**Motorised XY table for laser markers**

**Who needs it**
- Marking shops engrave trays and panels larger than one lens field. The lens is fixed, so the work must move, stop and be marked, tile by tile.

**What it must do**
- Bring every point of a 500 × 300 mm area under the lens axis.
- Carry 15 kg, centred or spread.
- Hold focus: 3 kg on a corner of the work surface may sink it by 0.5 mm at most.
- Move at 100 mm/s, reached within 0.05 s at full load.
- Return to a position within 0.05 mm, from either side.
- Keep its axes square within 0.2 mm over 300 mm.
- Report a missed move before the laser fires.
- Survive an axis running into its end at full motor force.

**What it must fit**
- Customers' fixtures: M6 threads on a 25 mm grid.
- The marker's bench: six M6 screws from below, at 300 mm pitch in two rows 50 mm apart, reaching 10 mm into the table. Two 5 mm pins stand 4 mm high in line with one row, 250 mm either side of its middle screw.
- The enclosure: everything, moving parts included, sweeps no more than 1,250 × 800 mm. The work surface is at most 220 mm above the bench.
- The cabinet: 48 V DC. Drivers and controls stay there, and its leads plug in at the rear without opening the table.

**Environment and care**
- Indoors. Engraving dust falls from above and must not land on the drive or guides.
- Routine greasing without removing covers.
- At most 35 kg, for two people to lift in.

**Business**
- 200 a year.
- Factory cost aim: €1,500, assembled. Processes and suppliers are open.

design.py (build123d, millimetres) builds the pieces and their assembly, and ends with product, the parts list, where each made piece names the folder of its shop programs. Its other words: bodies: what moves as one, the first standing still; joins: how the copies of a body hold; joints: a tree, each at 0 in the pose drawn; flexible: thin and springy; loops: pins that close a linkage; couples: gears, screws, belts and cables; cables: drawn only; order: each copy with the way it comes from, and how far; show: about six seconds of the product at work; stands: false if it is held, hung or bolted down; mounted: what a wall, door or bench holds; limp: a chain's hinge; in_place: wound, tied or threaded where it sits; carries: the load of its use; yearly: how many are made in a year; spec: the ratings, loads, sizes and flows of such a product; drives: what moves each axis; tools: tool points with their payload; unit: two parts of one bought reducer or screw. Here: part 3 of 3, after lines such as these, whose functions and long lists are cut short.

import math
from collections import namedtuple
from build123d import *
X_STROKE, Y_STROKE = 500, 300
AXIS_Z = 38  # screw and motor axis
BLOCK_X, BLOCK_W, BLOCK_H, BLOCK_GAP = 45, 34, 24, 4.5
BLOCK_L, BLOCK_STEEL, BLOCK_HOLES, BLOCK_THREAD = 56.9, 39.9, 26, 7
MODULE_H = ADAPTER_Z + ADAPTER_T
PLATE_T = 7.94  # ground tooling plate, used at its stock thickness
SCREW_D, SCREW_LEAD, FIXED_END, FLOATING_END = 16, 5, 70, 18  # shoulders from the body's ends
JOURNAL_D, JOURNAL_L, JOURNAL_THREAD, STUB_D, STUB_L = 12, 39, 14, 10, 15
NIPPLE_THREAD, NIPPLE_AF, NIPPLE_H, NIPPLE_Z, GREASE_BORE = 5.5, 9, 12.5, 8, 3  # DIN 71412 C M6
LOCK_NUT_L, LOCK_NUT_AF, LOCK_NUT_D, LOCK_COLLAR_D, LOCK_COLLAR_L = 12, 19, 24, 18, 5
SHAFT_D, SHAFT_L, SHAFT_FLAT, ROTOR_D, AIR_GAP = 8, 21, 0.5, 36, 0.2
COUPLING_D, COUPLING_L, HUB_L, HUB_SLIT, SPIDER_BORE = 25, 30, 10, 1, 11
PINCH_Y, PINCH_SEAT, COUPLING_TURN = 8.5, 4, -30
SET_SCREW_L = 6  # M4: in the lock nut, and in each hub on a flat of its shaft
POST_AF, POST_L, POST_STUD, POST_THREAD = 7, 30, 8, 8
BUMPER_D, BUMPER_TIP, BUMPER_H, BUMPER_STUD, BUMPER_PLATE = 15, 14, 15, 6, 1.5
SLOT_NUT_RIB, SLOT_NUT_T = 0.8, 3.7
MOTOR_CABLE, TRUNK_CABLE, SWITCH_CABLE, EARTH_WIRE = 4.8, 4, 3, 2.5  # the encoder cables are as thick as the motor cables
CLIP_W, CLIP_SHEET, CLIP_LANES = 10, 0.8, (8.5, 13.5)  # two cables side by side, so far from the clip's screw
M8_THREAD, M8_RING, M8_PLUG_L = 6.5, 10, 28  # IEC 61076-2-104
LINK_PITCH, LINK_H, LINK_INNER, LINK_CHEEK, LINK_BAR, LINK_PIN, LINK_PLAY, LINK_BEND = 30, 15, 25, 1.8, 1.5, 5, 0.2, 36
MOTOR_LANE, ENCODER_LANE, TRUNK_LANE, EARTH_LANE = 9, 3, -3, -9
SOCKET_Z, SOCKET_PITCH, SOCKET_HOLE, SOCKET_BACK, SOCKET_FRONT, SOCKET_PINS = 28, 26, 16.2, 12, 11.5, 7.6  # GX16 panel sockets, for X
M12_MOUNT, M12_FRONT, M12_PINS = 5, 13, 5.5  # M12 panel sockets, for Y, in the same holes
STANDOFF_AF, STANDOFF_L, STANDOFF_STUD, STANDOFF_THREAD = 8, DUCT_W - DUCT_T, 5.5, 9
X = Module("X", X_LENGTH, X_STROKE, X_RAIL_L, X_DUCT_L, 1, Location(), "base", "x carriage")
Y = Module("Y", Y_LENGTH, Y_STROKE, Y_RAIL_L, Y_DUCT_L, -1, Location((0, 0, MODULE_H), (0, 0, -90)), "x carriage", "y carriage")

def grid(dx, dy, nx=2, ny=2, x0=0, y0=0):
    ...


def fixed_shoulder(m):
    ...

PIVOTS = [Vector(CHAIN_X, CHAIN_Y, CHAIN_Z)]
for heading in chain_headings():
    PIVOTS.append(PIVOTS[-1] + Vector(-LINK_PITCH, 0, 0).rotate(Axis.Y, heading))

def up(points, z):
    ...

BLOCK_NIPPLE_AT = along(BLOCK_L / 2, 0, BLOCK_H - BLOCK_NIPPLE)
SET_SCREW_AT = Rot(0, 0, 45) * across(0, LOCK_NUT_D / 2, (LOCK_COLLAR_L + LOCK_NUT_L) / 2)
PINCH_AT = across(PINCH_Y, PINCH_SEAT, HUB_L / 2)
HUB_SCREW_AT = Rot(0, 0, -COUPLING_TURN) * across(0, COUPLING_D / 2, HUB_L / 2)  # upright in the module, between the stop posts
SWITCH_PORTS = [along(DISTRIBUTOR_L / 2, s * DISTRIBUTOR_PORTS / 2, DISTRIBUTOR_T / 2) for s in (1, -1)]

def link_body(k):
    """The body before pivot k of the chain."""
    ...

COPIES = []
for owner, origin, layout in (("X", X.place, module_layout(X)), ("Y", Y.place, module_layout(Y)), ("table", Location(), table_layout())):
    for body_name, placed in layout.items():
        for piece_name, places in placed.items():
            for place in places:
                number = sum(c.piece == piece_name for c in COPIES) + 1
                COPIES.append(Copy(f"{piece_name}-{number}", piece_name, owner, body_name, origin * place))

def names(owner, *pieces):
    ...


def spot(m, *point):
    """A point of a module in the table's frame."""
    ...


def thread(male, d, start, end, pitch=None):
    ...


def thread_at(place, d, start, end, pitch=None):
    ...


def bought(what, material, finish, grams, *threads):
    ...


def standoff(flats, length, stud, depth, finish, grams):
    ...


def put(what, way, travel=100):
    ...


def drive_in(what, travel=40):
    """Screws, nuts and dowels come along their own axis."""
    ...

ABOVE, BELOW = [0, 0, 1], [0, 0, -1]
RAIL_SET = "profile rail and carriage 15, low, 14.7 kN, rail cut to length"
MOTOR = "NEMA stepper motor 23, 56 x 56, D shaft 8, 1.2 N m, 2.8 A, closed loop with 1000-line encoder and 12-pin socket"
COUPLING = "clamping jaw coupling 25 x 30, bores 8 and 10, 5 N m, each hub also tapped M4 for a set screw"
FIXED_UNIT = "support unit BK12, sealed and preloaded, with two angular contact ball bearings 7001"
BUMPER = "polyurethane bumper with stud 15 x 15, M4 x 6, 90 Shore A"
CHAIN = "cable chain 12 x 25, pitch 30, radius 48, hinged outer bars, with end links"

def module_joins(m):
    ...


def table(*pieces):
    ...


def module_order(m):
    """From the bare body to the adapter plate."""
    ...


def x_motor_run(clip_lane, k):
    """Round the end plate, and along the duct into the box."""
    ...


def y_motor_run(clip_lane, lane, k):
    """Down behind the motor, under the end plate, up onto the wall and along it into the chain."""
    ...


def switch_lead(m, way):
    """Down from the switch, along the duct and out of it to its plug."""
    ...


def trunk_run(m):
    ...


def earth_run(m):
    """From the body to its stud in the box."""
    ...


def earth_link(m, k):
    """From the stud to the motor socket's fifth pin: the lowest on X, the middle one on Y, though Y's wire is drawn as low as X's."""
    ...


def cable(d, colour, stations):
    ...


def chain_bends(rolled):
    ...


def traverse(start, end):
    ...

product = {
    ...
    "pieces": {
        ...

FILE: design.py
        "Guide block": bought(RAIL_SET, "bearing steel", "ground steel", 139, *[thread_at(p, 4, 0, -BLOCK_THREAD) for p in up(grid(BLOCK_HOLES, BLOCK_HOLES), BLOCK_H)]),
        "Block return caps": bought(RAIL_SET, "acetal (POM)", "black plastic", 5, thread_at(BLOCK_NIPPLE_AT, 4, 0, -4)),
        "Block nipple": bought(RAIL_SET, "brass", "brass", 3, thread(True, 4, (0, 0, 0), (0, 0, -4))),
        "Grease nipple": bought("grease nipple M6, DIN 71412 C, 90 degrees", "zinc steel", "zinc steel", 8.3, thread(True, 6, (0, 0, -NIPPLE_THREAD), (0, 0, 0))),
        "Fixed support": bought(FIXED_UNIT, "steel", "blackened steel", 300),
        "Bearing cap": bought(FIXED_UNIT, "steel", "blackened steel", 33),
        "Bearing cap screw": bought(FIXED_UNIT, "steel", "bright steel", 1),
        "Bearing spacer": bought(FIXED_UNIT, "steel", "ground steel", 2.4),
        "Thrust bearing inner ring": bought(FIXED_UNIT, "bearing steel", "ground steel", 7),
        "Thrust bearing outer ring": bought(FIXED_UNIT, "bearing steel", "ground steel", 15),
        "Shaft seal": bought(FIXED_UNIT, "rubber NBR", "black rubber", 1),
        "Floating support": bought("support unit BF12, floating end", "steel", "blackened steel", 260),
        "Floating bearing inner ring": {"bought": "BEARING 6000"},
        "Floating bearing outer ring": {"bought": "BEARING 6000"},
        "Lock nut": bought("bearing lock nut M12x1, 19 square", "steel", "blackened steel", 18, thread(False, JOURNAL_D, (0, 0, 0), (0, 0, LOCK_NUT_L), 1),
                           thread_at(SET_SCREW_AT, 4, 0, (JOURNAL_D - LOCK_NUT_D) / 2)),
        "Lock nut set screw": bought("set screw M4 x 6 with brass tip", "steel", "blackened steel", 0.5, thread(True, 4, (0, 0, 0), (0, 0, -6))),
        "Circlip": {**bought("shaft circlip DIN 471 10 x 1, groove 9.6 x 1.1", "spring steel", "blackened spring steel", 0.43), "flexible": True},
        "Coupling screw hub": bought(COUPLING, "aluminium", "aluminium", 13, thread_at(HUB_SCREW_AT, 4, 0, (STUB_D - COUPLING_D) / 2), thread_at(PINCH_AT, 3, -PINCH_SEAT - HUB_SLIT / 2, -PINCH_SEAT - 7.5)),
        "Coupling motor hub": bought(COUPLING, "aluminium", "aluminium", 14, thread_at(HUB_SCREW_AT, 4, 0, (SHAFT_D - COUPLING_D) / 2), thread_at(PINCH_AT, 3, -PINCH_SEAT - HUB_SLIT / 2, -PINCH_SEAT - 7.5)),
        "Coupling spider": bought(COUPLING, "TPU", "red plastic", 2),
        "Coupling set screw": bought("set screw M4 x 6 with flat point, hardened steel", "steel", "blackened steel", 0.5, thread(True, 4, (0, 0, 0), (0, 0, -SET_SCREW_L))),
        "Motor flange": bought(MOTOR, "die-cast aluminium", "aluminium", 45),
        "Motor stator": bought(MOTOR, "laminated steel", "grey steel", 400),
        "Motor rear cap": bought(MOTOR, "die-cast aluminium", "aluminium", 65),
        "Motor encoder": bought(MOTOR, "die-cast aluminium", "grey steel", 50),
        "Motor rotor": bought(MOTOR, "steel", "ground steel", 200),
        "Motor plug": bought("keyed and latched crimp plug to the motor's socket, 2 x 6 pins, pitch 3, 5 A", "PA6", "black plastic", 3),
        "Cable clip": bought("single-sided steel clip for two cables of 5 mm, M4", "zinc steel", "zinc steel", 1.8),
        "Switch distributor": bought("two-way sensor distributor M8 A, 3 pins, 30 V, with moulded chain cable", "PBT", "black plastic", 14,
                                     *[thread_at(port, 8, 0, -M8_THREAD - 1.5, pitch=1) for port in SWITCH_PORTS]),
        "Switch plug": bought("moulded cable plug M8 A, 3 pins, straight, 60 V, 3 A", "brass, nickel plated, and PUR", "black plastic", 6, thread(True, 8, (0, 0, 0), (0, 0, -M8_THREAD), 1)),
        "Earth terminal": bought("bare crimp ring terminal M4, 0.5-1.5 mm2", "copper, tinned", "tin", 0.56),
        "Toothed washer": bought("toothed lock washer DIN 6798 A 4.3", "spring steel", "zinc steel", 0.14),
        "Earth nut": bought("serrated flange nut M4, class 8, zinc plated", "steel, class 8", "zinc steel", 1.46, thread(False, 4, (0, 0, 0), (0, 0, 4.6))),
        "Earth stud": {"bought": "STUD M4x12"},
        "Stop post": standoff(POST_AF, POST_L, POST_STUD, POST_THREAD, "brass", 10.82),
        "Bumper": bought(BUMPER, "TPU", "black rubber", 2.7),
        "Bumper stud": bought(BUMPER, "zinc steel", "zinc steel", 2.1, thread(True, 4, (0, 0, 0), (0, 0, -BUMPER_STUD))),
        "Home and limit switch": bought("inductive proximity sensor 27 x 10 x 6, PNP NC, 10 to 30 V, senses 3 mm, with lead and plug", "PBT", "black plastic", 6),
        "Chain link": bought(CHAIN, "PA6-GF30", "black plastic", 5),
        "Chain fixed end": bought(CHAIN, "PA6-GF30", "black plastic", 6),
        "Chain moving end": bought(CHAIN, "PA6-GF30", "black plastic", 6),
        "Cable tie": {**bought("nylon cable tie 2.5 x 100", "PA6", "black plastic", 0.3), "flexible": True},
        **{f"X {use} socket": bought(f"GX aviation connector, 16 mm panel socket, {pins} pins, 125 V, 5 A", "zinc alloy, nickel plated", "nickel", 12,
                                     thread(True, 16, (0, 0, 0), (0, 0, SOCKET_FRONT), 1)) for use, pins in (("motor", 5), ("switch", 4), ("encoder", 7))},
        **{f"Y {use} socket": bought(f"M12 panel connector with pins, {kind}, mounting thread M16x1.5, solder cups", "brass, nickel plated", "nickel", 14,
                                     thread(True, 16, (0, 0, 0), (0, 0, M12_MOUNT), 1.5))
           for use, kind in (("motor", "B-coded, 5 pins, 60 V, 4 A"), ("switch", "A-coded, 4 pins, 250 V, 4 A"), ("encoder", "A-coded, 8 pins, 30 V, 2 A"))},
        "Y socket nut": bought("hex panel nut M16x1.5, 19 across flats", "brass, nickel plated", "nickel", 2.4, thread(False, 16, (0, 0, 0), (0, 0, 3), 1.5)),
        "X socket nut": bought("hex panel nut M16x1, 18 across flats", "brass, nickel plated", "nickel", 1.4, thread(False, 16, (0, 0, 0), (0, 0, 2), 1)),
        **{f"Slot nut M{d}": bought(f"T-slot nut for profile, slot 5, M{d}, steel", "mild steel", "zinc steel", 2.4,
                                    thread(False, d, (0, 0, SLOT_NUT_RIB), (0, 0, -SLOT_NUT_T))) for d in (3, 4)},
        "Standoff": standoff(STANDOFF_AF, STANDOFF_L, STANDOFF_STUD, STANDOFF_THREAD, "nickel", 8),
        "Clinch nut": {"bought": "CLINCH M3"},
        "Clinch stud": {"bought": "STUD M3x12"},
        "Chain nut": {"bought": "ISO10511 M3"},
        "Distributor nut": {"bought": "ISO10511 M3"},
        **{piece: {"bought": size, "finish": "bright steel"} for size, pieces in {
            "ISO2338 5x12": ["End plate dowel", "Wing dowel", "Adapter dowel"],
            "ISO4762 M3x10": ["Coupling clamp screw", "Switch screw"],
            "ISO4762 M4x12": ["Block screw", "Motor screw", "Duct cap screw"],
            "ISO4762 M4x16": ["Rail screw"],
            "ISO4762 M5x16": ["End plate screw", "Housing screw"],
            "ISO4762 M5x20": ["Nut flange screw"],
            "ISO4762 M6x12": ["Cross screw, thread lock"],
            "ISO4762 M6x16": ["Adapter screw, thread lock"],
            "ISO4762 M6x40": ["Support screw"],
            "ISO10642 M3x10": ["Cover screw"],
            "ISO10642 M6x16": ["Plate screw"],
            "ISO7380 M3x6": ["Flag screw", "Hood screw"],
            "ISO7380 M3x8": ["Duct screw", "Distributor screw"],
            "ISO7380 M4x6": ["X earth screw"],
            "ISO7380 M4x8": ["Bracket screw", "Clip screw", "Standoff screw", "Y earth screw"],
            "ISO7380 M4x10": ["Box screw"],
        }.items() for piece in pieces},
    },
    "bodies": {body: [c.name for c in COPIES if c.body == body] for body in dict.fromkeys(c.body for c in COPIES)},
    "joins": [
        *module_joins(X),
        *module_joins(Y),
        # Nuts and studs are clinched: the sheet flows into their undercut
        *[[insert, "Connector box-1", "press"] for insert in table("Clinch nut", "Earth stud") + table("Clinch stud")[:4]],
        *[[insert, "Chain bracket-1", "press"] for insert in table("Clinch stud")[4:]],
        *[[tie, end, "tie"] for tie, end in zip(table("Cable tie"), table("Chain fixed end", "Chain moving end"))],
    ],
    "joints": [
        # The slides end at their soft limits; the switches lie 6 beyond, the bumpers 25 (X) and 20 (Y).
        {"name": "x", "type": "slide", "on": "base", "moves": "x carriage", "at": spot(X, 0, 0, AXIS_Z), "axis": [1, 0, 0], "range": [-X_STROKE / 2, X_STROKE / 2]},
        {"name": "y", "type": "slide", "on": "x carriage", "moves": "y carriage", "at": spot(Y, 0, 0, AXIS_Z), "axis": [0, 1, 0], "range": [-Y_STROKE / 2, Y_STROKE / 2]},
        {"name": "x screw", "type": "hinge", "on": "base", "moves": "x screw", "at": spot(X, fixed_shoulder(X), 0, AXIS_Z), "axis": [1, 0, 0]},
        {"name": "y screw", "type": "hinge", "on": "x carriage", "moves": "y screw", "at": spot(Y, fixed_shoulder(Y), 0, AXIS_Z), "axis": [0, 1, 0]},
        # Stops in the links give these ranges and carry the upper run
        *[{"name": f"chain {k + 1}", "type": "hinge", "on": link_body(k), "moves": link_body(k + 1), "at": list(PIVOTS[k]), "axis": [0, 1, 0],
           "range": [-2 - bend, LINK_BEND + 2 - bend], "limp": True} for k, bend in enumerate(chain_bends(0))],
    ],
    "loops": [{"between": [link_body(len(PIVOTS) - 1), "x carriage"], "at": list(PIVOTS[-1]), "axis": [0, 1, 0]}],
    "couples": [{"follows": f"{a.lower()} screw", "drive": a.lower(), "ratio": -360 / SCREW_LEAD, "between": [f"{a} ball screw-1", f"{a} ball nut-1"], "unit": True} for a in "XY"],
    # The 5 mm lead turns the motor's 1.2 N m into 1350 N at low speed; at 1200 rpm on 48 V, 0.4 N m and 410 N are left.
    # Stalled on a pair of bumpers it puts 4.4 MPa on each, which squeezes them by about 2 mm.
    "drives": [{"joint": m.name.lower(), "by": names(m.name, "Motor stator", "Motor rotor"), "rated": 250, "peak": 1350, "speed": 100, "brake": False} for m in (X, Y)],
    "tools": [{"on": "Work plate-1", "at": [0, 0, 2 * MODULE_H + PLATE_T], "payload_kg": 15}],
    "carries": [{"on": ["Work plate-1"], "newtons": 150}],
    # Supply, drivers, control card and stop button are in the laser's cabinet; the harness ends at three GX16 sockets for X and three M12 ones for Y.
    #   48 V, 6.3 A from the cabinet's fused 300 W supply, through the stop button's contactor, to two closed-loop stepper drivers.
    #     X driver, 2.8 A a phase (4 A peak): X motor socket-1 (5 A; A+, A-, B+, B-, earth), 4 x 0.34 mm2 screened (4 A), Motor plug-1 (5 A), X motor.
    #     Y driver, the same: Y motor socket-1 (4 A), through the chain, Motor plug-2, Y motor.
    #   5 V, 0.1 A from each driver: X encoder socket-1 and Y encoder socket-1 (5 V, 0 V, A+, A-, B+, B-, screen), 6 x 0.14 mm2 screened, motor plugs, encoders.
    #   24 V, 0.1 A from the control card: X switch socket-1 and Y switch socket-1 (24 V, 0 V, home, limit), 4 x 0.25 mm2 to each distributor,
    #     and from there a switch plug and 3 x 0.14 mm2 to each switch.
    #   Earth comes from the cabinet, where the supplies' 0 V is tied to it, on the motor sockets' fifth pins. From each, the motor cable's
    #     screen leads through the plug to the motor's frame, and 0.75 mm2 to a stud in the box and on to a bare spot of that axis's body.
    #   No mains reaches the table. The stop button drops the 48 V and inhibits the laser; both axes lie level and have no brake.
    # All cables are chain grade. They are made up with their plugs and sockets and tested beforehand, and then laid in from the side.
    "cables": [
        cable(MOTOR_CABLE, "black", x_motor_run(CLIP_LANES[1], 3)),
        cable(MOTOR_CABLE, "grey", x_motor_run(CLIP_LANES[0], 4)),
        cable(MOTOR_CABLE, "black", y_motor_run(CLIP_LANES[1], MOTOR_LANE, 2)),
        cable(MOTOR_CABLE, "grey", y_motor_run(CLIP_LANES[0], ENCODER_LANE, 1)),
        *[cable(TRUNK_CABLE, "black", trunk_run(m)) for m in (X, Y)],
        *[cable(SWITCH_CABLE, "black", switch_lead(m, way)) for m in (X, Y) for way in (1, -1)],
        *[cable(EARTH_WIRE, "green", stations) for stations in (earth_run(X), earth_run(Y), earth_link(X, 3), earth_link(Y, 2))],
    ],
    "order": [
        {"put": ["X body-1"]},
        *module_order(X),
        {"group": "box", "steps": [{"put": ["Connector box-1"]}, put(table("Clinch nut"), BELOW, 10), put(table("Clinch stud")[:4] + table("Earth stud"), BELOW, 20)]},
        put(["@box"], [0, 1, 0]),
        drive_in(table("Cable clip")[:3], 20),
        drive_in(table("Box screw", "Standoff screw") + table("Clip screw")[:2], 100),
        *[put([copy], ABOVE, 60) for copy in table("Earth terminal")[2:] + table("Earth nut")[1:]],
        put(names("X", "Switch distributor"), ABOVE, 40),
        drive_in(table("Distributor nut"), 20),
        drive_in(names("X", "Switch plug")),
        {"group": "Y body", "steps": [
            {"put": ["Y body-1"]}, put(names("Y", "Switch distributor"), BELOW, 40), drive_in(table("Distributor screw")),
            *[drive_in([copy]) for pair in zip(table("Cable clip")[3:], table("Clip screw")[2:]) for copy in pair]]},
        put(["@Y body"], ABOVE),
        drive_in(table("Cross screw, thread lock"), 80),
        *module_order(Y),
        drive_in(names("Y", "Switch plug")),
        {"group": "bracket", "steps": [{"put": ["Chain bracket-1"]}, put(table("Clinch stud")[4:], BELOW, 20)]},
        put(["@bracket"], [-1, 0, 0]),
        drive_in(table("Bracket screw"), 60),
        put(table("Chain fixed end", "Chain moving end"), ABOVE, 60),
        drive_in(table("Chain nut"), 20),
        *[{"put": [link], "in_place": "opened"} for link in table("Chain link")],  # bought ready linked, filled with its cables and snapped onto its ends
        {"put": table("Cable tie"), "in_place": "tied"},
        *[{"put": [copy], "path": [[0, 0, 55], [0, 80, 0]]} for copy in table("Earth terminal")[:2] + table("Earth nut")[:1]],
        {"put": table(*[f"{a} {use} socket" for a in "XY" for use in ("motor", "encoder", "switch")]), "path": [[0, -30, 0], [0, 0, 33], [0, 80, 0]]},
        drive_in(table("X socket nut", "Y socket nut")),
        {"put": ["Connector hood-1"], "path": [[0, 0, 20], [0, 100, 0]]},
        drive_in(table("Hood screw"), 20),
        put(["Work plate-1"], ABOVE),
        drive_in(table("Plate screw")),
    ],
    "show": [
        *traverse(0, 3), {"move": {"y": Y_STROKE / 2}, "seconds": 0.8},
        *traverse(3, 0), {"move": {"y": -Y_STROKE / 2}, "seconds": 1.5},
        *traverse(0, -3), {"move": {"y": 0}, "seconds": 0.8},
        *traverse(-3, 0),
    ],
    "stands": False,
    "mounted": ["X body-1"],  # on two pins of the marker's bench, with six M6 from below
    "spec": {"grams": 27000, "volts": 48, "watts": 150, "rpm": 1200, "size": [887, 677, 195]},
}
